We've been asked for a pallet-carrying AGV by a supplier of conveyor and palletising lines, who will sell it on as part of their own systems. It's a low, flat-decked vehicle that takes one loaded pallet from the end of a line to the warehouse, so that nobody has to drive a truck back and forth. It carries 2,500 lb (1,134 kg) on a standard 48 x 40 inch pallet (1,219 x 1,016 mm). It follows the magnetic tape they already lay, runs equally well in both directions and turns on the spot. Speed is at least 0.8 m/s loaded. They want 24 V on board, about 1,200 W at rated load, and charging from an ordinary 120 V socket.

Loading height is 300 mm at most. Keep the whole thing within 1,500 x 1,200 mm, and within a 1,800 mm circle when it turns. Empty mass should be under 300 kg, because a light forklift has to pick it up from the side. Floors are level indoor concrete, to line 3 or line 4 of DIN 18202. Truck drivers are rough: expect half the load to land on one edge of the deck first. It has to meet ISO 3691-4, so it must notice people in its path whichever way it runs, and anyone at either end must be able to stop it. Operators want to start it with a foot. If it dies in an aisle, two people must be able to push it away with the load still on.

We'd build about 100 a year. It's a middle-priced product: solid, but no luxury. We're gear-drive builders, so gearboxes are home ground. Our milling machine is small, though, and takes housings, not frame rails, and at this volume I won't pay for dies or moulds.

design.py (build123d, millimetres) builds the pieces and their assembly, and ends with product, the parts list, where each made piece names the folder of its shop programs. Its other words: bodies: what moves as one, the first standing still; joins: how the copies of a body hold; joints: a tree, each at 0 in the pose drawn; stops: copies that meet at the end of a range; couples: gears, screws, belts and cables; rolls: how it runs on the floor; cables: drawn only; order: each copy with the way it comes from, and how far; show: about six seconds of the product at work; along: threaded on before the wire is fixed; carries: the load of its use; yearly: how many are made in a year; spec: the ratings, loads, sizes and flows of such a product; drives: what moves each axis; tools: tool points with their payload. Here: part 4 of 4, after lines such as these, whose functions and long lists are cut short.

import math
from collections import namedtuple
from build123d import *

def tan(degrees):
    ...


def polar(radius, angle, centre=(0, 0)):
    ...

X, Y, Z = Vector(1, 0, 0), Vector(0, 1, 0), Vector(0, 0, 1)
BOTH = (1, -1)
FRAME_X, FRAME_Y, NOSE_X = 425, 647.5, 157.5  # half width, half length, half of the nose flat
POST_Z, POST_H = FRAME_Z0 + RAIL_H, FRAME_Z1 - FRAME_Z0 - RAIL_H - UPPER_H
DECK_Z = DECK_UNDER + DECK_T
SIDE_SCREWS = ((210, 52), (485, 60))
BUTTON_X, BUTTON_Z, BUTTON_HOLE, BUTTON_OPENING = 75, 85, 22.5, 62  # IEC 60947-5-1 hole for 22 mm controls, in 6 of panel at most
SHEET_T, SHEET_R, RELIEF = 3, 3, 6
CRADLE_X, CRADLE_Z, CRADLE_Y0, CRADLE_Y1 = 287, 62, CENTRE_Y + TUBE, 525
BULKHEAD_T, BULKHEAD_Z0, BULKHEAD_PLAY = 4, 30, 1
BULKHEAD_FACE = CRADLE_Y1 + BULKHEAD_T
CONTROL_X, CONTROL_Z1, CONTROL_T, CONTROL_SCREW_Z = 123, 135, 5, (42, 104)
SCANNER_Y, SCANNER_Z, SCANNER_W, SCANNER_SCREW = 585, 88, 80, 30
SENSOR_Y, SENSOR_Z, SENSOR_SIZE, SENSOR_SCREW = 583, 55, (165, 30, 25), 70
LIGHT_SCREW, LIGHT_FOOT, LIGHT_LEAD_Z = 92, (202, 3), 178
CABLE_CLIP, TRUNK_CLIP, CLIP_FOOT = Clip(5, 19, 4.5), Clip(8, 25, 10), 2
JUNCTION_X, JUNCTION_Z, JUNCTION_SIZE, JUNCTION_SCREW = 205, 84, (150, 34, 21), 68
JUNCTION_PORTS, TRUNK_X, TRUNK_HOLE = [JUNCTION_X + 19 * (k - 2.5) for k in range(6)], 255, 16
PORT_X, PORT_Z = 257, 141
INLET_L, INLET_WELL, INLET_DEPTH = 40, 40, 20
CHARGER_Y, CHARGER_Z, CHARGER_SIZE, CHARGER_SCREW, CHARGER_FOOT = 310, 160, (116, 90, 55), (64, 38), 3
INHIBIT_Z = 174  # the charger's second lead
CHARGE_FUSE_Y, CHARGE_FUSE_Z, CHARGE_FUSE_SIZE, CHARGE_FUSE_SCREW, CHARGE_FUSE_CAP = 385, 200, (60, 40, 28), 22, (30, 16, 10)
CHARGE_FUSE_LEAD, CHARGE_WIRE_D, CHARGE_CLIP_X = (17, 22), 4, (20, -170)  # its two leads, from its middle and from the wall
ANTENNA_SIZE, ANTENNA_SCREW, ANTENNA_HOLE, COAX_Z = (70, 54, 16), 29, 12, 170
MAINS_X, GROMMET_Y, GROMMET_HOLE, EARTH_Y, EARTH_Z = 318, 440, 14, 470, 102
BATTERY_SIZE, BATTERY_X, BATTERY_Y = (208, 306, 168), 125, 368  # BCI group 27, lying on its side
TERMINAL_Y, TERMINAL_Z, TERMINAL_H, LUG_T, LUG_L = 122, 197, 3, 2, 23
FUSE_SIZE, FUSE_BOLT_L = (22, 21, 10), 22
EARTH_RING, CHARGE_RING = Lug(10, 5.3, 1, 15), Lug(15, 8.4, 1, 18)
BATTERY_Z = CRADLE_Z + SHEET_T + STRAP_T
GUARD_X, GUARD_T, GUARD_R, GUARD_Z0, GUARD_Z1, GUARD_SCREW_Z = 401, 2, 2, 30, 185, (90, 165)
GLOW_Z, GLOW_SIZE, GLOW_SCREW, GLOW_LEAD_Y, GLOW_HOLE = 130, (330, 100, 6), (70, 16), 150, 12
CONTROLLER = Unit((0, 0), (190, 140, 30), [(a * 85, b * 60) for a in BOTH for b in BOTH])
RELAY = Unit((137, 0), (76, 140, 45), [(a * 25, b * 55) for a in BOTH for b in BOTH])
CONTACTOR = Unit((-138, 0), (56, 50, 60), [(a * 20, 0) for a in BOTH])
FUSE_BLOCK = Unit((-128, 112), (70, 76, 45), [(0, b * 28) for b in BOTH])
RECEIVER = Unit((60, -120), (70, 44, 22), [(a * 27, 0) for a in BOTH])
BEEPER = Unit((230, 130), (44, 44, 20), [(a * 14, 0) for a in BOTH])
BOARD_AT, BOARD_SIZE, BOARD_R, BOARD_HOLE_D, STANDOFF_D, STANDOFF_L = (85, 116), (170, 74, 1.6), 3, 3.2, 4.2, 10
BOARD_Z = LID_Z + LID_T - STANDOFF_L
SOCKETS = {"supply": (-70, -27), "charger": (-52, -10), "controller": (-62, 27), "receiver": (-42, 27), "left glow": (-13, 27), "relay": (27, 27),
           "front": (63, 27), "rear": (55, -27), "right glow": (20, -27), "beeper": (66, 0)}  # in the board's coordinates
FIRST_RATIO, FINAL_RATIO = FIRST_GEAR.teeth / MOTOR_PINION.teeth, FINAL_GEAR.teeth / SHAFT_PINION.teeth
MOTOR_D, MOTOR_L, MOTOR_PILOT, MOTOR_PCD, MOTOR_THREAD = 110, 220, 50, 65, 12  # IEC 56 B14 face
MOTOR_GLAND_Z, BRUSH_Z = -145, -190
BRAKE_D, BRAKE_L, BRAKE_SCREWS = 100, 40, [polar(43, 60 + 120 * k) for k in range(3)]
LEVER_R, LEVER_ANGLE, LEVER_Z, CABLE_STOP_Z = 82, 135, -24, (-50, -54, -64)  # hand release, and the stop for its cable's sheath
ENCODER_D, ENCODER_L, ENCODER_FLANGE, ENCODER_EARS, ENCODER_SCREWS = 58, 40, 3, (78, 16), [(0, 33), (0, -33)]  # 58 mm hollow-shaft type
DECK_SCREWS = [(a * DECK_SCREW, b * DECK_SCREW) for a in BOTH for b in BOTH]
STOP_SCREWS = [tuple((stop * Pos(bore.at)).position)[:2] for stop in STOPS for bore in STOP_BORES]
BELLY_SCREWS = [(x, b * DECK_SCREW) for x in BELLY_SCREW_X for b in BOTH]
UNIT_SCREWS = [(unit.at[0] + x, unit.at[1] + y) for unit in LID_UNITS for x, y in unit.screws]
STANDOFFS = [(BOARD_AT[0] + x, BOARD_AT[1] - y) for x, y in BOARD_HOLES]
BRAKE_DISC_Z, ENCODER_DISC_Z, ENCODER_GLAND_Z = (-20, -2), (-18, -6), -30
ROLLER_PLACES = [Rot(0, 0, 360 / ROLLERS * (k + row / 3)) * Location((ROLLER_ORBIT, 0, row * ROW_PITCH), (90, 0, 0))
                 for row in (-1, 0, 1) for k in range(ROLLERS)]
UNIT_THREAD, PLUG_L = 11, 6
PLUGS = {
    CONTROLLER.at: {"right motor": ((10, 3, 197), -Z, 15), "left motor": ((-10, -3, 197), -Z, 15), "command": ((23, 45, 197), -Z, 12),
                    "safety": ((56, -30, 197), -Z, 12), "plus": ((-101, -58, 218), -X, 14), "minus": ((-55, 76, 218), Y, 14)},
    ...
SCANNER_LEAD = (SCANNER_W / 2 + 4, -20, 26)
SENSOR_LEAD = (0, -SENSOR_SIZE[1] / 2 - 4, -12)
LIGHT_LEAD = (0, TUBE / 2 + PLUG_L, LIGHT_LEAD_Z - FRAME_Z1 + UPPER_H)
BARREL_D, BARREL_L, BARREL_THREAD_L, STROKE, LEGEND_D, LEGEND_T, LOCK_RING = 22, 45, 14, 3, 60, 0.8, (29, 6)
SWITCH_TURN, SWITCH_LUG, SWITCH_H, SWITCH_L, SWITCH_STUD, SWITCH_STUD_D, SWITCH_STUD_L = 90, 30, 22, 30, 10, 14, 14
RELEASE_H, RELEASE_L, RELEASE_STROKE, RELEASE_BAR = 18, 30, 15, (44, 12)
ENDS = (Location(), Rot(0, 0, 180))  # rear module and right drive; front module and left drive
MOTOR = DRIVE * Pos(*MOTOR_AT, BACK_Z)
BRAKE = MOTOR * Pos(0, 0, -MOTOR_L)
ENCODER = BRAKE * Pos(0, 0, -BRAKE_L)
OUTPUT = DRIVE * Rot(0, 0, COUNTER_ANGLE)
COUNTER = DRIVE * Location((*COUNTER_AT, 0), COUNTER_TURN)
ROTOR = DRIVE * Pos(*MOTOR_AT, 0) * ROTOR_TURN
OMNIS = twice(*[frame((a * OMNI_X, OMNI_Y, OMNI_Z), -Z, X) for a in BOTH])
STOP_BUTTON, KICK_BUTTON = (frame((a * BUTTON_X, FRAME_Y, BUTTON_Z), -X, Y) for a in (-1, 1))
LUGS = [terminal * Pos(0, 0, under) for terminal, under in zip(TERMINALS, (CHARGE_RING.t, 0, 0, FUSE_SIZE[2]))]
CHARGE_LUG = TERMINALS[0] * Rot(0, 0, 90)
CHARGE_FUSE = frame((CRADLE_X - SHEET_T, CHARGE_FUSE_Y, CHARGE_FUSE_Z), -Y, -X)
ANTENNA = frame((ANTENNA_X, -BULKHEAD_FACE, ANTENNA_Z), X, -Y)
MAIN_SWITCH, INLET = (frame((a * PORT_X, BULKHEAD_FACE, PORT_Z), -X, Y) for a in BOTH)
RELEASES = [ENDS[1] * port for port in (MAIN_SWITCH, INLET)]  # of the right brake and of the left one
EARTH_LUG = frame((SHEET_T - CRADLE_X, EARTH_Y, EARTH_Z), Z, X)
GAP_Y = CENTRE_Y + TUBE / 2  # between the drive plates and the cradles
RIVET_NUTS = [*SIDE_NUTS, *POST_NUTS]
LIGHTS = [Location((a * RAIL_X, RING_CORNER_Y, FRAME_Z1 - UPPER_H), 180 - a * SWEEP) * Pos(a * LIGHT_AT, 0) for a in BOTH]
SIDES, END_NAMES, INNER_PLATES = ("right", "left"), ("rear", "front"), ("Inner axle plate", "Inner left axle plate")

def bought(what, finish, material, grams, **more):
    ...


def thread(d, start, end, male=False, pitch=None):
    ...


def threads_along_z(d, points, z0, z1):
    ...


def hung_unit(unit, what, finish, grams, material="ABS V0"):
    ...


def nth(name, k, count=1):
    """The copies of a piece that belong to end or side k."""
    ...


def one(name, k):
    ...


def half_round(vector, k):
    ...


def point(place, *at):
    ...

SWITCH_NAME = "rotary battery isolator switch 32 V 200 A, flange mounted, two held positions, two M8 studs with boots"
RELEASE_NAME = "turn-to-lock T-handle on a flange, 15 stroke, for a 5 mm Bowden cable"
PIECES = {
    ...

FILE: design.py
    "Main switch knob": bought(SWITCH_NAME, "black plastic", "PA6", 15),
    "Brake release": bought(RELEASE_NAME, "black plastic", "PA6-GF30", 35),
    "Brake release handle": bought(RELEASE_NAME, "black plastic", "PA6-GF30", 15),
    "Lock ring": bought("knurled lock ring M22x1", "black plastic", "PA6", 3, threads=[thread(BARREL_D, (0, 0, 0), (0, 0, -LOCK_RING[1]), pitch=1)]),
    "Battery": bought("sealed AGM lead-acid battery 12 V 90 Ah, group 27", "dark grey plastic", "ABS", 26500, threads=[
        thread(8, *[(BATTERY_SIZE[0] / 2 + TERMINAL_H - depth, b * TERMINAL_Y, TERMINAL_Z - BATTERY_Z) for depth in (0, 14)]) for b in BOTH]),
    "Battery strap": bought("webbing strap 50 with cam buckle", "black fabric", "fabric", 110),
    "Battery sling": bought("endless lifting strap, webbing 25, with a hand loop, 50 kg", "black fabric", "fabric", 30),
    "Cable lug": bought("crimp lug 16 mm2 M8", "tin", "copper", 10),
    "Earth lug": bought("serrated crimp lug 1.5 mm2 M5", "tin", "copper", 1),
    "Charge lug": bought("crimp lug 2.5 mm2 M8", "tin", "copper", 2),
    "Charge fuse": bought("sealed blade fuse holder 32 V with a 15 A fuse, surface mounted", "black plastic", "PA6-GF30 V0", 60,
                          threads=threads_along_z(4, [(a * CHARGE_FUSE_SCREW, 0) for a in BOTH], 0, UNIT_THREAD)),
    "Main fuse": bought("battery terminal cube fuse 58 V 100 A", "white plastic", "ceramic", 20),
    "Fuse bolt": bought("insulated M8 x 22 bolt for a cube fuse", "black plastic", "steel", 14, threads=[thread(8, (0, 0, 0), (0, 0, -FUSE_BOLT_L), True)]),
    "Terminal boot": bought("push-on terminal boot for an M8 bolt", "black rubber", "rubber EPDM", 2),
    "Motor controller": hung_unit(CONTROLLER, "two-channel brushed DC motor controller 24 V 2 x 60 A with encoder inputs, a quick-stop input and two-channel safe torque off", "aluminium", 700, "aluminium 6063-T6"),
    "Safety relay": hung_unit(RELAY, "configurable safety relay 24 V 5 W, PL d: 20 inputs, 12 outputs of 2 A, 4 test-pulse outputs, monitored reset, "
                                     "speed monitor for 2 sine-cosine encoders with their supply and buffered outputs, safe stop 1 with a monitored ramp", "yellow plastic", 480),
    "Contactor": hung_unit(CONTACTOR, "DC contactor 24 V 125 A, coil 8 W, with mirror contact, precharge resistor and return diode", "black plastic", 380),
    "Fuse block": hung_unit(FUSE_BLOCK, "fuse block 32 V with 150 A plus and minus bars and a control fuse of 7.5 A", "black plastic", 260),
    "Radio receiver": hung_unit(RECEIVER, "remote control receiver 915 MHz 5 V 0.2 W with a 50 ohm SMA antenna jack", "grey plastic", 60),
    "Antenna": bought("patch antenna 915 MHz for a metal wall, vertically polarised, with a rear 50 ohm SMA jack", "black plastic", "ASA", 90),
    "Beeper": hung_unit(BEEPER, "piezo beeper 24 V 0.5 W", "black plastic", 30),
    "Pallet": bought("GMA pallet 1219 x 1016", "pine", "pine", 17000, prop=True),
    "Wrapped sacks": bought("40 sacks of 25 kg under stretch film", "#f2efec plastic", "HDPE", 1000000, prop=True),
}

OMNI_NAMES = [f"{end} {side} omni" for end, sides in zip(END_NAMES, (SIDES, SIDES[::-1])) for side in sides]
BODIES, JOINTS, COUPLES, JOINS, STOPS_AT = {"chassis": []}, [], [], [], []
for k, side in enumerate(SIDES):
    for body, place, names, rings in (
            ("wheel", OUTPUT, ("Output shaft", "Final gear", "Final gear key", "Wheel centre", "Tyre", "Wheel key", "Wheel washer", "Wheel bolt",
                               "Wheel lock washer", "Outboard bearing inner ring", "Inboard bearing inner ring"), []),
            ("countershaft", COUNTER, ("Pinion shaft", "First gear", "First gear key", "Gear spacer"), nth("Countershaft bearing inner ring", k, 2)),
            ("rotor", ROTOR, ("Motor armature", "Motor pinion", "Motor key", "Pinion clip", "Brake disc", "Encoder disc"), [])):
        BODIES[f"{side} {body}"] = [one(name, k) for name in names] + rings
        JOINTS.append({"name": f"{side} {body}", "type": "hinge", "on": "chassis", "moves": f"{side} {body}", "at": point(ENDS[k] * place, 0, 0, 0), "axis": X})
    COUPLES += [{"follows": f"{side} countershaft", "drive": f"{side} wheel", "ratio": -FINAL_RATIO, "between": [one("Pinion shaft", k), one("Final gear", k)]},
                {"follows": f"{side} rotor", "drive": f"{side} countershaft", "ratio": -FIRST_RATIO, "between": [one("Motor pinion", k), one("First gear", k)]}]
    JOINS += [[one(a, k), one(b, k), "press"] for a, b in (
        ("Outboard bearing inner ring", "Output shaft"), ("Inboard bearing inner ring", "Output shaft"),
        ("Outboard bearing outer ring", "Gear case"), ("Inboard bearing outer ring", "Gear cover"), ("Tyre", "Wheel centre"), ("Shaft seal", "Gear case"),
        ("Sealing cap", "Gear case"))]
    JOINS += [[ring_copy, one("Pinion shaft", k), "press"] for ring_copy in nth("Countershaft bearing inner ring", k, 2)]
    JOINS += [[pin, one("Gear case", k), "press"] for pin in nth("Cover dowel", k, 2) + nth("Drive dowel", k, 2)]
    JOINS += [[pin, one("Lower bar", k), "press"] for pin in nth("Module dowel", k, 2)]
    JOINS.append([one("Diffuser", k), one("Body panel", k), "glue"])  # acrylic foam tape round its rim
    JOINS.append([one("Pinion clip", k), one("Motor armature", k), "snap"])
    JOINS += [[nut, one("Wheel guard", k), "press"] for nut in nth("Side light nut", k, 4)]
    JOINS += [[clip, one(base, k), "glue"] for clip, base in zip(nth("Cable clip", k, 3), ("Bulkhead", "Bulkhead", "Lower cross tube"))]
    JOINS += [[clip, one("Cradle", k), "glue"] for clip in nth("Trunk clip", k, 2)]
    tubes = [*(one(f"Lower {hand} rail", k) for hand in SIDES for _ in SIDE_SCREWS), *(post for post in nth("Nose post", k, 2) for _ in CONTROL_SCREW_Z)]
    JOINS += [[nut, tube, "stake"] for nut, tube in zip(nth("Rivet nut", k, len(RIVET_NUTS)), tubes)]  # its shank is collapsed behind the wall
    JOINS += [[nut, rail, "stake"] for m, rail in enumerate(nth("Upper swept rail", k, 2)) for nut in nth("End light nut", 2 * k + m, 2)]
    release = f"{side} brake release"
    BODIES[release] = [one("Brake release handle", k)]
    JOINTS.append({"name": release, "type": "slide", "on": "chassis", "moves": release, "at": RELEASES[k].position, "axis": -Y, "range": [0, RELEASE_STROKE]})
    STOPS_AT += [{"joint": release, "at": at, "between": [one("Brake release handle", k), one("Brake release", k)]} for at in (0, RELEASE_STROKE)]
    JOINS.append([one("Release cable clip", k), "Cradle-2", "glue"])
    for button, place in (("Stop button", STOP_BUTTON), ("Kick button", KICK_BUTTON)):
        name = f"{END_NAMES[k]} {button.lower()}"
        BODIES[name] = [one(f"{button} head", k)]
        JOINTS.append({"name": name, "type": "slide", "on": "chassis", "moves": name, "at": point(ENDS[k] * place, 0, 0, 0), "axis": half_round(-Y, k), "range": [0, STROKE]})
        STOPS_AT += [{"joint": name, "at": at, "between": [one(f"{button} head", k), one(button, k)]} for at in (0, STROKE)]
BODIES["main switch"] = ["Main switch knob-1"]  # it is on at 0
JOINTS.append({"name": "main switch", "type": "hinge", "on": "chassis", "moves": "main switch", "at": MAIN_SWITCH.position, "axis": Y, "range": [0, SWITCH_TURN]})
STOPS_AT += [{"joint": "main switch", "at": at, "between": ["Main switch knob-1", "Main switch-1"]} for at in (0, SWITCH_TURN)]
for k, name in enumerate(OMNI_NAMES):
    BODIES[name] = [one("Omni hub", k), *nth("Omni roller", k, len(ROLLER_PLACES))]
    JOINTS.append({"name": name, "type": "hinge", "on": "chassis", "moves": name, "at": OMNIS[k].position, "axis": X})

DECK_SLEEVES = nth("Deck sleeve", 0, len(DECK_SCREWS))
# MIG fillet and butt welds, dressed flush where another piece lies on them
WELDS = [(f"Drive plate-{k}", f"{bar} bar-{n}") for k in (1, 2) for bar in ("Upper", "Lower") for n in (1, 2)]
WELDS += [(f"Deck side tube-{k}", tube) for k in (1, 2) for tube in nth("Deck beam", 0, 2) + nth("Deck cross tube", 0, 4)]
WELDS += [(f"Deck beam-{k}", rib) for k in (1, 2) for rib in nth("Deck rib", 0, 3)]
for k in range(2):
    for n, hand in enumerate(SIDES):
        m = 2 * k + n
        upper, lower = one(f"Upper {hand} rail", k), one(f"Lower {hand} rail", k)
        WELDS += [(upper, one("Upper cross tube", k)), (upper, one("Upper swept rail", m)), (one("Upper swept rail", m), one("Nose rail", k)),
                  (lower, one("Lower cross tube", k)), (lower, one("Lower swept rail", m)), (lower, one("Outer axle plate", m)), (lower, one("Bulkhead", k)),
                  (one("Lower swept rail", m), one("Nose stub", m)), (one("Nose stub", m), one("Nose post", m)),
                  (one(INNER_PLATES[n], k), one("Cradle", k)), (one(INNER_PLATES[n], k), one("Bulkhead", k)), (one("Ear plate", m), one("Cradle", k)),
                  (one("Deck corner tube", m), one("Deck end tube", k)), (one("Deck corner tube", m), one("Deck side tube", (k + n) % 2))]
    WELDS += [(one("Cradle", k), one(name, k)) for name in ("Lower cross tube", "Divider", "Bulkhead")]
    for tube, sleeves in (("Lower cross tube", nth("Bolt sleeve", 2 * k, 3)), ("Upper cross tube", nth("Bolt sleeve", 2 * k + 1, 3)), ("Deck beam", DECK_SLEEVES[k::2]),
                          ("Deck side tube", nth("Stop sleeve", k, 4)), ("Deck end tube", nth("Stop sleeve", 4 + k, 2))):
        WELDS += [(copy, one(tube, k)) for copy in sleeves]
JOINS += [[a, b, "weld"] for a, b in WELDS]
JOINS += [[standoff, "Lid-1", "press"] for standoff in nth("Standoff", 0, len(STANDOFFS))]
JOINS += [[copy, "Cradle-1", "press"] for copy in (*nth("Charger nut", 0, 4), "Earth stud-1")]
JOINS += [[clip, "Cradle-1", "glue"] for clip in (*nth("Switch lead clip", 0, 2), "Charger lead clip-1")] + [["Grommet-1", "Cradle-1", "snap"]]
JOINS += [[clip, base, "glue"] for name, base in (("Antenna lead clip", "Cradle-2"), ("Charge wire clip", "Lower cross tube-1")) for clip in nth(name, 0, 2)]
JOINS += [[boot, bolt, "press"] for boot, bolt in zip(nth("Terminal boot", 0, 4), (*nth("Terminal bolt", 0, 3), "Fuse bolt-1"))]
JOINS += [[one("Battery strap", k), held, "tie"] for k in range(2) for held in (one("Battery", k), "Cradle-1")]  # drawn tight by a cam buckle
JOINS += [[sling, one("Battery", k), "tie"] for k in range(2) for sling in nth("Battery sling", k, 2)]
JOINS += [["Pallet-1", "Deck plate-1", "rests"], ["Wrapped sacks-1", "Pallet-1", "rests"]]


def lead(d, finish, *corners):
    """A cable along straight runs through the corners, with bends of a good three diameters."""
    corners = [Vector(c) for c in corners]
    ways = [(b - a).normalized() for a, b in zip(corners, corners[1:])]
    through = [(corners[0], ways[0])]
    for corner, before, after in zip(corners[1:], ways, ways[1:]):
        reach = 3.25 * d * tan(before.get_angle(after) / 2)
        through += [(corner - before * reach, before), (corner + after * reach, after)]
    through.append((corners[-1], ways[-1]))
    return {"d": d, "finish": finish, "through": [["chassis", list(at), list(way)] for at, way in through]}


def plug(unit, name):
    return Vector(PLUGS[unit.at][name][0])


def socket(name):
    return Vector(BOARD_AT[0] + SOCKETS[name][0], BOARD_AT[1] - SOCKETS[name][1], BOARD_Z - BOARD_SIZE[2])


def level(at, z):
    return Vector(at.X, at.Y, z)


def hanging(d, start, z, end, *between):
    """A lead that drops from one plug to the height z and rises to another."""
    return lead(d, BLACK, start, level(start, z), *[(*p, z) for p in between], level(end, z), end)


def nose_leads(k):
    """From the units of one nose to its junction box."""
    ports = [Vector(x, BULKHEAD_FACE + JUNCTION_SIZE[2] + PLUG_L, JUNCTION_Z) for x in JUNCTION_PORTS]
    barrel_y, clip_y, low = FRAME_Y - BARREL_L, BULKHEAD_FACE + CABLE_CLIP.height, 111
    right, left = ([point(light, *LIGHT_LEAD), point(light * Pos(0, 20), *LIGHT_LEAD), (a * 190, clip_y, LIGHT_LEAD_Z)] for a, light in zip(BOTH, LIGHTS))
    scanner, sensor = Vector(SCANNER_LEAD) + (0, SCANNER_Y, SCANNER_Z), Vector(SENSOR_LEAD) + (0, SENSOR_Y, SENSOR_Z)
    runs = [(573, [scanner, scanner + X * 36, (115, 573, JUNCTION_Z)]),
            (581, [(BUTTON_X, barrel_y, BUTTON_Z), (BUTTON_X, 581, BUTTON_Z), (145, 581, JUNCTION_Z)]),
            (590, [(-BUTTON_X, barrel_y, BUTTON_Z), (-BUTTON_X, 575, BUTTON_Z), (-40, 575, 68), (60, 575, 68), (115, 590, 68), (165, 590, JUNCTION_Z)]),
            (585, [sensor, (0, 545, sensor.Z), (ports[3].X, 545, sensor.Z), (ports[3].X, 585, sensor.Z)]),
            (573, [*right, (125, clip_y, LIGHT_LEAD_Z), (125, clip_y, low), (125, 573, low), (ports[4].X - 20, 573, low)]),
            (581, [*left, (100, clip_y, LIGHT_LEAD_Z), (100, clip_y, low), (100, 581, low), (ports[5].X - 20, 581, low)])]
    return [lead(5, BLACK, *[half_round(c, k) for c in (*run, (port.X, lane, port.Z), port)]) for port, (lane, run) in zip(ports, runs)]


def drive_leads(k):
    """Each lies in a loop that lets the lid stand in its slots."""
    side, a = SIDES[k], BOTH[k]
    motor, brake, encoder = (point(ENDS[k] * place, r, 0, z) for place, r, z in (
        (MOTOR, MOTOR_D / 2 + 8, MOTOR_GLAND_Z), (BRAKE, BRAKE_D / 2 + 4, -20), (ENCODER, ENCODER_D / 2 + 3, ENCODER_GLAND_Z)))

    def looped(d, finish, start, end, x, low):
        drop = [level(Vector(start.X, end.Y), z) for z in dict.fromkeys((start.Z, low))]
        return lead(d, finish, start, *drop, (x, end.Y, low), (x, end.Y, LOOP_TOP), level(end, LOOP_TOP), end)

    return [looped(9, BLACK, motor, plug(CONTROLLER, f"{side} motor"), a * (LOOP_X - 20), motor.Z),
            looped(6, GREY, encoder, plug(RELAY, f"{side} encoder"), LOOP_X, LOOP_LOW),
            looped(5, BLACK, brake, plug(RELAY, f"{side} brake"), LOOP_X, LOOP_LOW)]


def trunk(k, *corners):
    """From a junction box along the cradle's wall and through its clips."""
    along = [(TRUNK_X, CRADLE_Y1 - PLUG_L), (TRUNK_X, 490), (TRUNK_LANE, 440)]
    return lead(TRUNK_CLIP.d, GREY, *[half_round((*p, JUNCTION_Z), k) for p in along], *corners)


def release_cables(k):
    """The Bowden cable from a brake past the other drive's cover to its handle, and its bare wire from the sheath's stop to the lever."""
    a, lever = -BOTH[k], lambda z: point(ENDS[k] * BRAKE, *polar(LEVER_R, LEVER_ANGLE), z)
    start, end = lever(CABLE_STOP_Z[2]), point(RELEASES[k], 0, 0, -RELEASE_L)
    along = [(RELEASE_LANE, -330), (RELEASE_LANE, -425), (PORT_X, -470)]
    return [lead(CABLE_CLIP.d, BLACK, start, *[(a * RELEASE_X, y, start.Z) for y in (start.Y, -CRADLE_Y0)], *[(a * x, y, PORT_Z) for x, y in along], end),
            lead(1.5, "steel", lever(CABLE_STOP_Z[0]), lever(LEVER_Z - 7))]


def glow_lead(k, z):
    """Behind the wheel, down to its clip on the lower cross tube, and into the centre section at the height z."""
    end, y = socket(f"{SIDES[k]} glow"), BOTH[k] * GAP_Y
    run = [(GUARD_X + GUARD_T - PLUG_L, GLOW_LEAD_Y, GLOW_Z), (370, GLOW_LEAD_Y, GLOW_Z), (370, GAP_Y, GLOW_Z), (370, GAP_Y, GLOW_LANE)]
    return lead(CABLE_CLIP.d, BLACK, *[half_round(c, k) for c in run], (end.X, y, GLOW_LANE), (end.X, y, z), level(end, z), end)


def charge_wires():
    """From the main switch's battery stud through the charge fuse to the charger, and from the charger to the battery's minus terminal."""
    d, (along, out), stud = CHARGE_WIRE_D, CHARGE_FUSE_LEAD, SWITCH_IN + Y * SWITCH_STUD_L / 2 - Z * SWITCH_STUD_D / 2
    fuse_in, fuse_out = (point(CHARGE_FUSE, a * along, -CHARGE_FUSE_SIZE[1] / 2 - PLUG_L, out) for a in (-1, 1))
    plus, minus = (Vector(-CRADLE_X - TRUNK_CLIP.height, CHARGER_Y - CHARGER_END, CHARGER_Z - a * d / 2) for a in BOTH)
    return [lead(d, RED, stud, level(stud, CHARGE_LOW), level(fuse_in, CHARGE_LOW), fuse_in),
            lead(d, RED, fuse_out, level(fuse_out, CHARGE_LOW), *[(x, CHARGE_LANE, CHARGE_LOW) for x in (fuse_out.X, 90)],
                 *[(x, GAP_Y, GLOW_LANE) for x in (50, -200)], *[(x, GAP_Y, plus.Z) for x in (-250, plus.X)], plus),
            lead(d, BLACK, minus, *[(x, CHARGE_LANE, minus.Z) for x in (minus.X, -230)], *[(x, CHARGE_LANE, 145) for x in (-190, CHARGE_LUG_END.X)],
                 level(CHARGE_LUG_END, 145), CHARGE_LUG_END)]


def antenna_lead():
    """Coax along the outside of the front cradle, with a loop that lets the lid stand in its slots."""
    start, end, x = point(ANTENNA, 0, 0, -BULKHEAD_T - PLUG_L), plug(RECEIVER, "antenna"), CRADLE_X + CABLE_CLIP.height
    across = [(x, COAX_Z), (150, COAX_Z), (150, 90), (end.X, 90), (end.X, 187)]
    return lead(CABLE_CLIP.d, BLACK, start, start + Y * 30, (x, -430, COAX_Z), *[(u, -GAP_Y, z) for u, z in across], level(end, 187), end)


BLACK, RED, GREY = "black rubber", "red rubber", "grey rubber"
LUG_ENDS = [point(lug, LUG_L, 0, 4.5) for lug in LUGS]
EARTH_END, CHARGE_LUG_END = point(EARTH_LUG, EARTH_RING.length, 0, 2.5), point(CHARGE_LUG, CHARGE_RING.length, 0, 2.5)
PLUS_END, MINUS_END = (plug(FUSE_BLOCK, name) for name in ("battery plus", "battery minus"))
SWITCH_IN, SWITCH_OUT = (point(MAIN_SWITCH, a * SWITCH_STUD, -a * SWITCH_STUD, -SWITCH_L - SWITCH_STUD_L) for a in BOTH)
LOOP_X, LOOP_LOW, LOOP_TOP, RELEASE_X, CHARGE_LOW = 172, 32, 155, 180, 103
MINUS_LANE, PLUS_LANE, CHARGE_LANE, INHIBIT_LANE = 194, 184, 205, 204  # y, between the centre section and the rear cradle
TRUNK_LANE, RELEASE_LANE, GLOW_LANE = CRADLE_X - SHEET_T - TRUNK_CLIP.height, CRADLE_X - SHEET_T - CABLE_CLIP.height, POST_Z + CABLE_CLIP.height
CHARGER_END, INLET_END = CHARGER_SIZE[0] / 2 - 1 + PLUG_L, BULKHEAD_FACE - INLET_L
# Rails
#   120 V AC, 2 A: charge inlet to the charger and its fuse. The inlet's earth goes to a stud of its own in the cradle.
#   24 V traction, 100 A peak: two batteries in series, 100 A fuse on the plus terminal, main switch, 16 mm2, fuse block, contactor, motor controller.
#   The main switch isolates all that hangs under the lid. Neither pole touches the frame.
#   24 V charge, 8 A, 2.5 mm2: the charger's plus goes through its own 15 A fuse to the main switch's battery stud, its minus to the battery's terminal.
#   So the batteries charge with the vehicle switched off, and the charger feeds nothing behind the open switch.
#   24 V control, 4.3 A: fuse block (7.5 A), control board, and from the board to safety relay, the controller's logic, scanners, lights and beeper.
#   5 V, 0.3 A: the control board's converter, for its processor, both tape sensors and the radio receiver.
# Loads
#   Motors, 23 A rated and 50 A peak each: controller channels 1 and 2, by 2 x 2.5 mm2 silicone leads.
#   Encoders: fed and read by the safety relay, each by its own screened 6-core lead. The relay checks sin^2 + cos^2 at every speed, also at rest,
#   so a dead encoder, a lost supply or a broken core stops the vehicle and is never read as standstill.
#   Brakes, 0.8 A each, and the contactor's coil, 0.3 A: outputs of the safety relay, by 4-core leads that bring back each brake's switch and the contactor's
#   mirror contact. The relay starts only if it finds the contactor open and both brakes shut, so a welded contact or a pulled brake release keeps it off.
#   Torque off and quick stop: three more outputs of the relay, by a 12-core lead to the controller, which also takes buffered copies of the encoders' tracks to its speed loop.
#   Stop buttons (two NC contacts) and scanners (two OSSD): junction box, 16-core trunk, board, 22-core relay lead, safety relay. Either stop button,
#   or a scanner that is heeded, makes a stop of category 1 (IEC 60204-1), so that the chassis does not slam onto its leading omni-wheels: the relay drops
#   the quick-stop line, and the controller brakes on the motors, rising to 1 m/s2 in 0.3 s. The relay watches that ramp by the encoders. At standstill,
#   or at once if the ramp is left, it turns the torque off, drops the contactor and lets both brakes close. The full-speed field reaches 1.2 m ahead.
#   Reset: after a stop button, a fault or switching on, the relay stays off until a kick button is pressed and let go with no request standing.
#   That only arms it; a second kick starts the vehicle. A scanner's stop alone clears by itself, 2 s after its field is free.
#   Requests: the board switches 24 V to one of three relay inputs, forward, back or spin. With none (an open or earthed wire), or with two, the brakes stay on.
#   Forward and back: the relay heeds the scanner that leads, picks the creep, bend or full-speed field from the wheels' speeds, and stops if their mean runs
#   against the request. The three field lines carry 100, 010, 001 or, for the spin, 111, so one wrong line is no valid code and the scanner stops it.
#   Each scanner's warning output goes to the board, which first slows down on the motors at 0.3 m/s2.
#   Spin: the relay heeds both scanners, whose spin fields reach 200 beyond the swept circle, and stops unless the wheels turn against each other at under
#   0.13 m/s, which is 0.3 m/s at the deck's corners. The controller then gives 12 A a motor at most, 200 N at a corner. No scanner sees the flanks,
#   so it spins only at a tape marker in a marked-off floor area (an operating hazard zone of ISO 3691-4), with beeper and lights going.
#   Drive inhibit: the charger's contact opens while the cord is live. A 2-core lead takes it through the board to the relay, which then stays off.
#   The relay uses 15 of its 20 inputs (2 stop, 4 OSSD, 3 requests, 2 reset, inhibit, 2 brake switches, mirror contact), 10 of its 12 outputs
#   (2 brakes, contactor, 2 torque off, quick stop, 3 field lines, ready) and 2 of its 4 test-pulse outputs (the stop loops).
#   Tape sensors and kick buttons: junction box and trunk to the board's inputs. End lights, side lights and beeper: the board's low-side switches.
#   Motor controller: serial commands from the board. There is no fan: the lid cools the controller.
#   Radio receiver: two board inputs, and 50 ohm coax to the antenna in the front window.
CABLES = [
    lead(8, RED, LUG_ENDS[3], (LUG_ENDS[3].X, 435, TERMINAL_Z), (SWITCH_IN.X, 435, SWITCH_IN.Z), SWITCH_IN),
    lead(8, RED, SWITCH_OUT, *[(x, y, SWITCH_OUT.Z) for x, y in ((SWITCH_OUT.X, 470), (TRUNK_LANE, 430), (TRUNK_LANE, 197), (200, 197))], (150, PLUS_LANE, 100),
         (PLUS_END.X, PLUS_LANE, 100), (PLUS_END.X, PLUS_LANE, PLUS_END.Z), PLUS_END),
    lead(8, BLACK, LUG_ENDS[1], (LUG_ENDS[1].X, 270, TERMINAL_Z), (LUG_ENDS[1].X, 270, 252), level(LUG_ENDS[2], 252), LUG_ENDS[2]),
    lead(8, BLACK, LUG_ENDS[0], (LUG_ENDS[0].X, MINUS_LANE, TERMINAL_Z), (LUG_ENDS[0].X, MINUS_LANE, 130), (MINUS_END.X, MINUS_LANE, 130),
         (MINUS_END.X, MINUS_LANE, MINUS_END.Z), MINUS_END),
    lead(8, RED, plug(FUSE_BLOCK, "plus"), plug(CONTACTOR, "in")),
    lead(8, RED, plug(CONTACTOR, "out"), plug(CONTACTOR, "out") - Y * 27, plug(CONTROLLER, "plus")),
    lead(8, BLACK, plug(FUSE_BLOCK, "minus"), plug(FUSE_BLOCK, "minus") + X * 32, plug(CONTROLLER, "minus")),
    lead(8, BLACK, (-PORT_X, INLET_END, PORT_Z), (-PORT_X, GROMMET_Y, PORT_Z), (-MAINS_X, GROMMET_Y, PORT_Z), (-MAINS_X, CHARGER_Y + CHARGER_END, PORT_Z)),
    lead(3, "green rubber", (-PORT_X, INLET_END, PORT_Z - 10), (-PORT_X, EARTH_Y, PORT_Z - 10), level(EARTH_END, PORT_Z - 10), EARTH_END),
    *charge_wires(),
    hanging(5, plug(FUSE_BLOCK, "board"), 160, socket("supply")),
    lead(5, GREY, *[(-CRADLE_X - TRUNK_CLIP.height, y, INHIBIT_Z) for y in (CHARGER_Y - CHARGER_END, INHIBIT_LANE)], (socket("charger").X, INHIBIT_LANE, INHIBIT_Z),
         level(socket("charger"), INHIBIT_Z), socket("charger")),
    hanging(7, plug(RELAY, "controller"), 158, plug(CONTROLLER, "safety")),
    hanging(5, socket("controller"), 178, plug(CONTROLLER, "command")),
    hanging(5, socket("receiver"), 185, plug(RECEIVER, "board")),
    hanging(5, socket("beeper"), 185, plug(BEEPER, "board")),
    hanging(10, socket("relay"), 148, plug(RELAY, "board")),
    hanging(5, plug(RELAY, "coil"), 145, plug(CONTACTOR, "coil"), (-100, plug(RELAY, "coil").Y)),
    trunk(0, (TRUNK_LANE, socket("rear").Y, JUNCTION_Z), (TRUNK_LANE, socket("rear").Y, 30), level(socket("rear"), 30), socket("rear")),
    trunk(1, (-TRUNK_LANE, -135, JUNCTION_Z), (-TRUNK_LANE, -135, 172), (socket("front").X, -135, 172), level(socket("front"), 172), socket("front")),
    glow_lead(0, GLOW_Z), glow_lead(1, 185), *drive_leads(0), *drive_leads(1), *nose_leads(0), *nose_leads(1), *release_cables(0), *release_cables(1),
    antenna_lead(),
]


def put(copies, way=None, travel=0, k=0):
    step = {"put": [copies] if isinstance(copies, str) else copies}
    return step if way is None else {**step, "from": half_round(way, k), "travel": travel}


def group(name, *steps):
    return {"group": name, "steps": list(steps)}


def rings(name, k):
    return [one(f"{name} bearing {which} ring", k) for which in ("inner", "outer")]

def drive_steps(k):
    side, own = SIDES[k], lambda name: one(name, k)
    key_way = lambda place: point(place, 1, 0, 0) - place.position
    return [
        group(f"{side} output", put(own("Output shaft")), put(own("Final gear key"), key_way(OUTPUT), 20, k), put(own("Final gear"), X, 160, k),
              put(rings("Outboard", k), X, 130, k), put(rings("Inboard", k), -X, 30, k)),
        group(f"{side} countershaft", put(own("Pinion shaft")), put(own("First gear key"), key_way(COUNTER), 20, k), put(own("First gear"), -X, 40, k),
              put(own("Gear spacer"), -X, 25, k), put(rings("Countershaft", 2 * k + 1), -X, 20, k)),
        group(f"{side} motor", put([own("Motor"), own("Motor armature")]), put(own("Motor key"), key_way(ROTOR), 60, k), put(own("Motor pinion"), X, 30, k),
              put(own("Pinion clip"), -key_way(ROTOR), 20, k), put(own("Gear cover"), X, 60, k), put(nth("Motor screw", k, 4), X, 50, k),
              put([own("Brake"), own("Brake disc")], -X, 70, k), put(nth("Brake screw", k, 3), -X, 80, k),
              put([own("Encoder"), own("Encoder disc")], -X, 30, k), put(nth("Encoder screw", k, 2), -X, 40, k)),
        group(f"{side} drive", put(own("Gear case")), put(nth("Cover dowel", k, 2), -X, 20, k), put(nth("Drive dowel", k, 2), X, 30, k),
              put(rings("Countershaft", 2 * k), -X, 80, k), put(f"@{side} output", -X, 190, k), put(f"@{side} countershaft", -X, 90, k),
              put(f"@{side} motor", -X, 60, k), put(nth("Cover screw", k, 5), -X, 340, k), put(own("Shaft seal"), X, 100, k), put(own("Sealing cap"), X, 30, k),
              put(nth("Grease plug", k, 2), -X, 30, k)),
        {"put": [f"@{side} drive"], "path": [half_round(-X * 11, k), list(Z * 240)]},
        put(nth("Drive bolt", k, 4), X, 120, k),
        put(own("Wheel key"), key_way(OUTPUT), 240, k),
        group(f"{side} wheel", put(own("Wheel centre")), put(own("Tyre"), X, 90, k)),
        put(f"@{side} wheel", X, 90, k), put(own("Wheel washer"), X, 30, k), put(own("Wheel lock washer"), X, 30, k), put(own("Wheel bolt"), X, 60, k)]


def module_steps(k):
    end, own = END_NAMES[k], lambda name: one(name, k)
    omnis = []
    for m, a in ((2 * k, 1), (2 * k + 1, -1)):
        omnis += [put([one("Omni hub", m), one("Omni bearings", m), *nth("Omni roller", m, len(ROLLER_PLACES))], -Z, 140),
                  put(nth("Omni spacer", m, 2), -Z, 80), put(one("Omni axle", m), a * X, 150, k)]
    rivet_nuts, clips = nth("Rivet nut", k, len(RIVET_NUTS)), nth("Cable clip", k, 3)
    clinching = [] if k else [put(nth("Charger nut", 0, 4), X, 20), put("Earth stud-1", -X, 20)]
    ports = [*(put([one("Brake release", n), one("Brake release handle", n)], -Y, 190) for n in range(2)), put(nth("Brake release screw", 0, 4), -Y, 140),
             *(put(one("Release cable clip", n), a * X, 20) for n, a in enumerate(BOTH)),
             put("Antenna-1", -Y, 140), put(nth("Antenna screw", 0, 2), -Y, 140), put(nth("Antenna lead clip", 0, 2), X, 20)] if k else [
        put("Earth lug-1", X, 20), put("Earth nut-1", X, 20), put("Grommet-1", X, 20), put("Charge inlet-1", Y, 190), put(nth("Inlet screw", 0, 2), Y, 140),
        put("Charger-1", Z, 150), put(nth("Charger screw", 0, 4), -X, 150), put("Charger lead clip-1", -X, 20), put(nth("Switch lead clip", 0, 2), -X, 20),
        put(["Main switch-1", "Main switch knob-1"], Y, 190), put(nth("Main switch screw", 0, 2), Y, 140),
        put("Charge fuse-1", -X, 40), put(nth("Charge fuse screw", 0, 2), X, 150), put(nth("Charge wire clip", 0, 2), Z, 180)]
    return [
        group(f"{end} lower frame", put(own("Lower cross tube")), put(nth("Bolt sleeve", 2 * k, 3), Y, 30, k),
              put([own("Lower right rail"), own("Lower left rail")], Z, 60),
              put(nth("Outer axle plate", k, 2), Z, 60), put(own("Cradle"), Z, 60), put(nth("Ear plate", k, 2), Z, 60), put(own("Divider"), Z, 190), put(own("Bulkhead"), Z, 220),
              put([own(name) for name in INNER_PLATES], Z, 210), put(nth("Lower swept rail", k, 2), -Z, 60), put(nth("Nose stub", k, 2), -Z, 60),
              put(nth("Nose post", k, 2), Z, 230)),
        group(f"{end} upper frame", put(own("Upper cross tube")), put(nth("Bolt sleeve", 2 * k + 1, 3), Y, 30, k),
              put([own("Upper right rail"), own("Upper left rail")], Z, 60),
              put(nth("Upper swept rail", k, 2), Z, 60), put(own("Nose rail"), Z, 60)),
        group(f"{end} upper ring", put(f"@{end} upper frame"), put(nth("End light nut", k, 4), -Z, 20), put(nth("End light", k, 2), -Z, 30),
              put(nth("End light screw", k, 4), -Z, 40)),
        group(f"{end} scanner", put(own("Scanner bracket")), put(own("Laser scanner"), Z, 70), put(nth("Scanner screw", k, 4), -Z, 20)),
        group(f"{end} tape sensor", put(own("Sensor bracket")), put(own("Tape sensor"), -Z, 20), put(nth("Sensor screw", k, 2), Z, 60)),
        group(f"{end} module", put(f"@{end} lower frame"), put(rivet_nuts[:2], X, 20, k), put(rivet_nuts[2:4], -X, 20, k), put(rivet_nuts[4:], Y, 20, k),
              *clinching, put(nth("Slotted post", k, 4), Z, 180), put(nth("Post foot screw", k, 8), -Z, 80),
              put(nth("Slot nut", k, 4)[::2], Z, 160), put(nth("Slot nut", k, 4)[1::2], Z, 90), *omnis,
              put(f"@{end} tape sensor", -Z, 90), *[put(nth(f"Bracket {name}", 2 * k, 2), Y, 140, k) for name in ("washer", "screw")],
              put(f"@{end} scanner", Z, 170), *[put(nth(f"Bracket {name}", 2 * k + 1, 2), Y, 140, k) for name in ("washer", "screw")],
              {"put": [own("Junction box")], "path": [half_round(Y * 10, k), list(Z * 170)]},
              put(nth("Junction screw", k, 2), Y, 140, k), put(clips, Z, 180), put(nth("Trunk clip", k, 2), -X, 20, k), *ports,
              put(f"@{end} upper ring", Z, 100), put(nth("Post head screw", k, 8), Z, 80),
              put(own("Control plate"), Y, 20, k), put(nth("Control plate screw", k, 4), Y, 20, k)),
        put(f"@{end} module", Y, 60, k),
        put(nth("Tie bolt", k, 4)[:3], Y, 60, k), put(nth("Tie bolt", k, 4)[3], Y, 60, k), put(nth("Ear bolt", k, 2), Y, 70, k)]


def guard_steps(k):
    """A guard is screwed to a post of each module."""
    return [group(f"{SIDES[k]} guard", put(one("Wheel guard", k)), put(nth("Side light nut", k, 4), -X, 10, k)),
            put(f"@{SIDES[k]} guard", X, 40, k), put(nth("Guard screw", 2 * k, 2), -Y, 20, k), put(nth("Guard screw", 3 - 2 * k, 2), Y, 20, k),
            put(one("Side light", k), X, 40, k), put(nth("Side light screw", k, 4), X, 40, k)]


def battery_steps(k):
    under, bolts = ("Main fuse-1", ["Terminal bolt-3", "Fuse bolt-1"]) if k else ("Charge lug-1", nth("Terminal bolt", 0, 2))
    return [group(f"battery {k + 1}", put(one("Battery", k)), {"put": nth("Battery sling", k, 2), "in_place": "threaded"}, put(under, X, 20),
                  put(nth("Cable lug", k, 2), X, 20), put(bolts, X, 30), put(nth("Terminal boot", k, 2), X, 20)),
            put(f"@battery {k + 1}", Z, 200), {"put": [one("Battery strap", k)], "in_place": "threaded"}]


def button_steps(k):
    return [put(one("Stop button collar", k), Y, 20, k), put([one("Stop button", k), one("Stop button head", k)], Y, 70, k),
            put([one("Kick button", k), one("Kick button head", k)], Y, 70, k),
            {"put": nth("Lock ring", k, 2), "path": [half_round(-Y * 42, k), list(Z * 190)]}]


ORDER = [
    put("Drive plate-1"), put(["Lower bar-1", "Lower bar-2", "Upper bar-1", "Upper bar-2"], -X, 20), put("Drive plate-2", -X, 20),
    *(put(nth("Module dowel", k, 2), Y, 20, k) for k in range(2)), *drive_steps(0), *drive_steps(1),
    put("Belly panel-1", -Z, 40), put(nth("Belly screw", 0, len(BELLY_SCREWS)), -Z, 40),
    *module_steps(0), *module_steps(1), *guard_steps(0), *guard_steps(1),
    group("electronics", put("Lid-1"), put(nth("Standoff", 0, len(STANDOFFS)), Z, 20), put("Control board-1", -Z, 20), put(nth("Board screw", 0, len(STANDOFFS)), -Z, 20),
          put(["Motor controller-1", "Safety relay-1", "Contactor-1", "Fuse block-1", "Radio receiver-1", "Beeper-1"], -Z, 30),
          put(nth("Unit screw", 0, len(UNIT_SCREWS)), Z, 20)),
    put("@electronics", Z, 100), put(nth("Lid screw", 0, 4), Z, 40),
    *battery_steps(0), *battery_steps(1),  # with the main switch off
    *(step for k, side in enumerate(SIDES) for step in (
        group(f"{side} panel", put(one("Body panel", k)), put(one("Diffuser", k), -X, 450, k)), put(f"@{side} panel", X, 460, k),
        put(nth("Side screw", k, 4), X, 20, k))),
    *(put([*nth("Seam screw", k, 2), one("Upper seam screw", k), *nth("Nose screw", k, 2)], Y, 20, k) for k in range(2)),
    *button_steps(0), *button_steps(1),
    group("deck frame", put("Deck beam-1"), put(nth("Deck rib", 0, 3), Z, 40), put("Deck beam-2", Z, 40), put(nth("Deck side tube", 0, 2), Z, 40),
          *(put(nth("Deck cross tube", 0, 4)[n::2], Z, 40) for n in range(2)), put(nth("Deck corner tube", 0, 4), Z, 40), put(nth("Deck end tube", 0, 2), Z, 40),
          put(DECK_SLEEVES + nth("Stop sleeve", 0, len(STOP_SCREWS)), Z, 30)),
    group("deck", put("@deck frame"), put("Deck plate-1", Z, 20), put(nth("Pallet stop", 0, 6), Z, 20), put(nth("Pallet stop screw", 0, 12), -Z, 60)),
    put("@deck", Z, 60), put(nth("Deck screw", 0, 4), Z, 90),
    put("Pallet-1", Z, 60), put("Wrapped sacks-1", Z, 60),
]

PAYLOAD_KG = 1134
RATED_NM, PEAK_NM, WHEEL_SPEED = 54, 110, 450  # 1.9 N m and 2250 rpm at the motor, 30:1, 94%; 0.98 m/s

product = {
    "name": "2500 pallet AGV",
    "yearly": 100,
    "pieces": PIECES,
    "bodies": BODIES,
    "joins": JOINS,
    "joints": JOINTS,
    "stops": STOPS_AT,
    "couples": COUPLES,
    "drives": [{"joint": f"{side} wheel", "by": [one("Motor", k), one("Motor armature", k)], "rated": RATED_NM, "peak": PEAK_NM, "speed": WHEEL_SPEED, "brake": True}
               for k, side in enumerate(SIDES)],
    "tools": [{"on": "Deck plate-1", "at": [0, 0, DECK_Z], "payload_kg": PAYLOAD_KG}],
    "rolls": {"along": [0, -1, 0], "wheels": [*([f"{side} wheel", one("Tyre", k)] for k, side in enumerate(SIDES)),
                                             *([name, *nth("Omni roller", k, len(ROLLER_PLACES))] for k, name in enumerate(OMNI_NAMES))]},
    "carries": [{"on": ["Deck plate-1"], "newtons": round(PAYLOAD_KG * 9.81)}],
    "cables": CABLES,
    "order": ORDER,
    "show": [{"move": {"rear kick button": STROKE}, "seconds": 0.3}, {"move": {"rear kick button": 0}, "light": True, "seconds": 0.3},
             {"move": {"roll": 1200}, "seconds": 2.4}, {"move": {"front kick button": STROKE}, "seconds": 0.3}, {"move": {"front kick button": 0}, "seconds": 0.3},
             {"move": {"roll": 0}, "seconds": 2.4}],
    "spec": {"grams": 230000, "volts": 24, "watts": 1200},
}
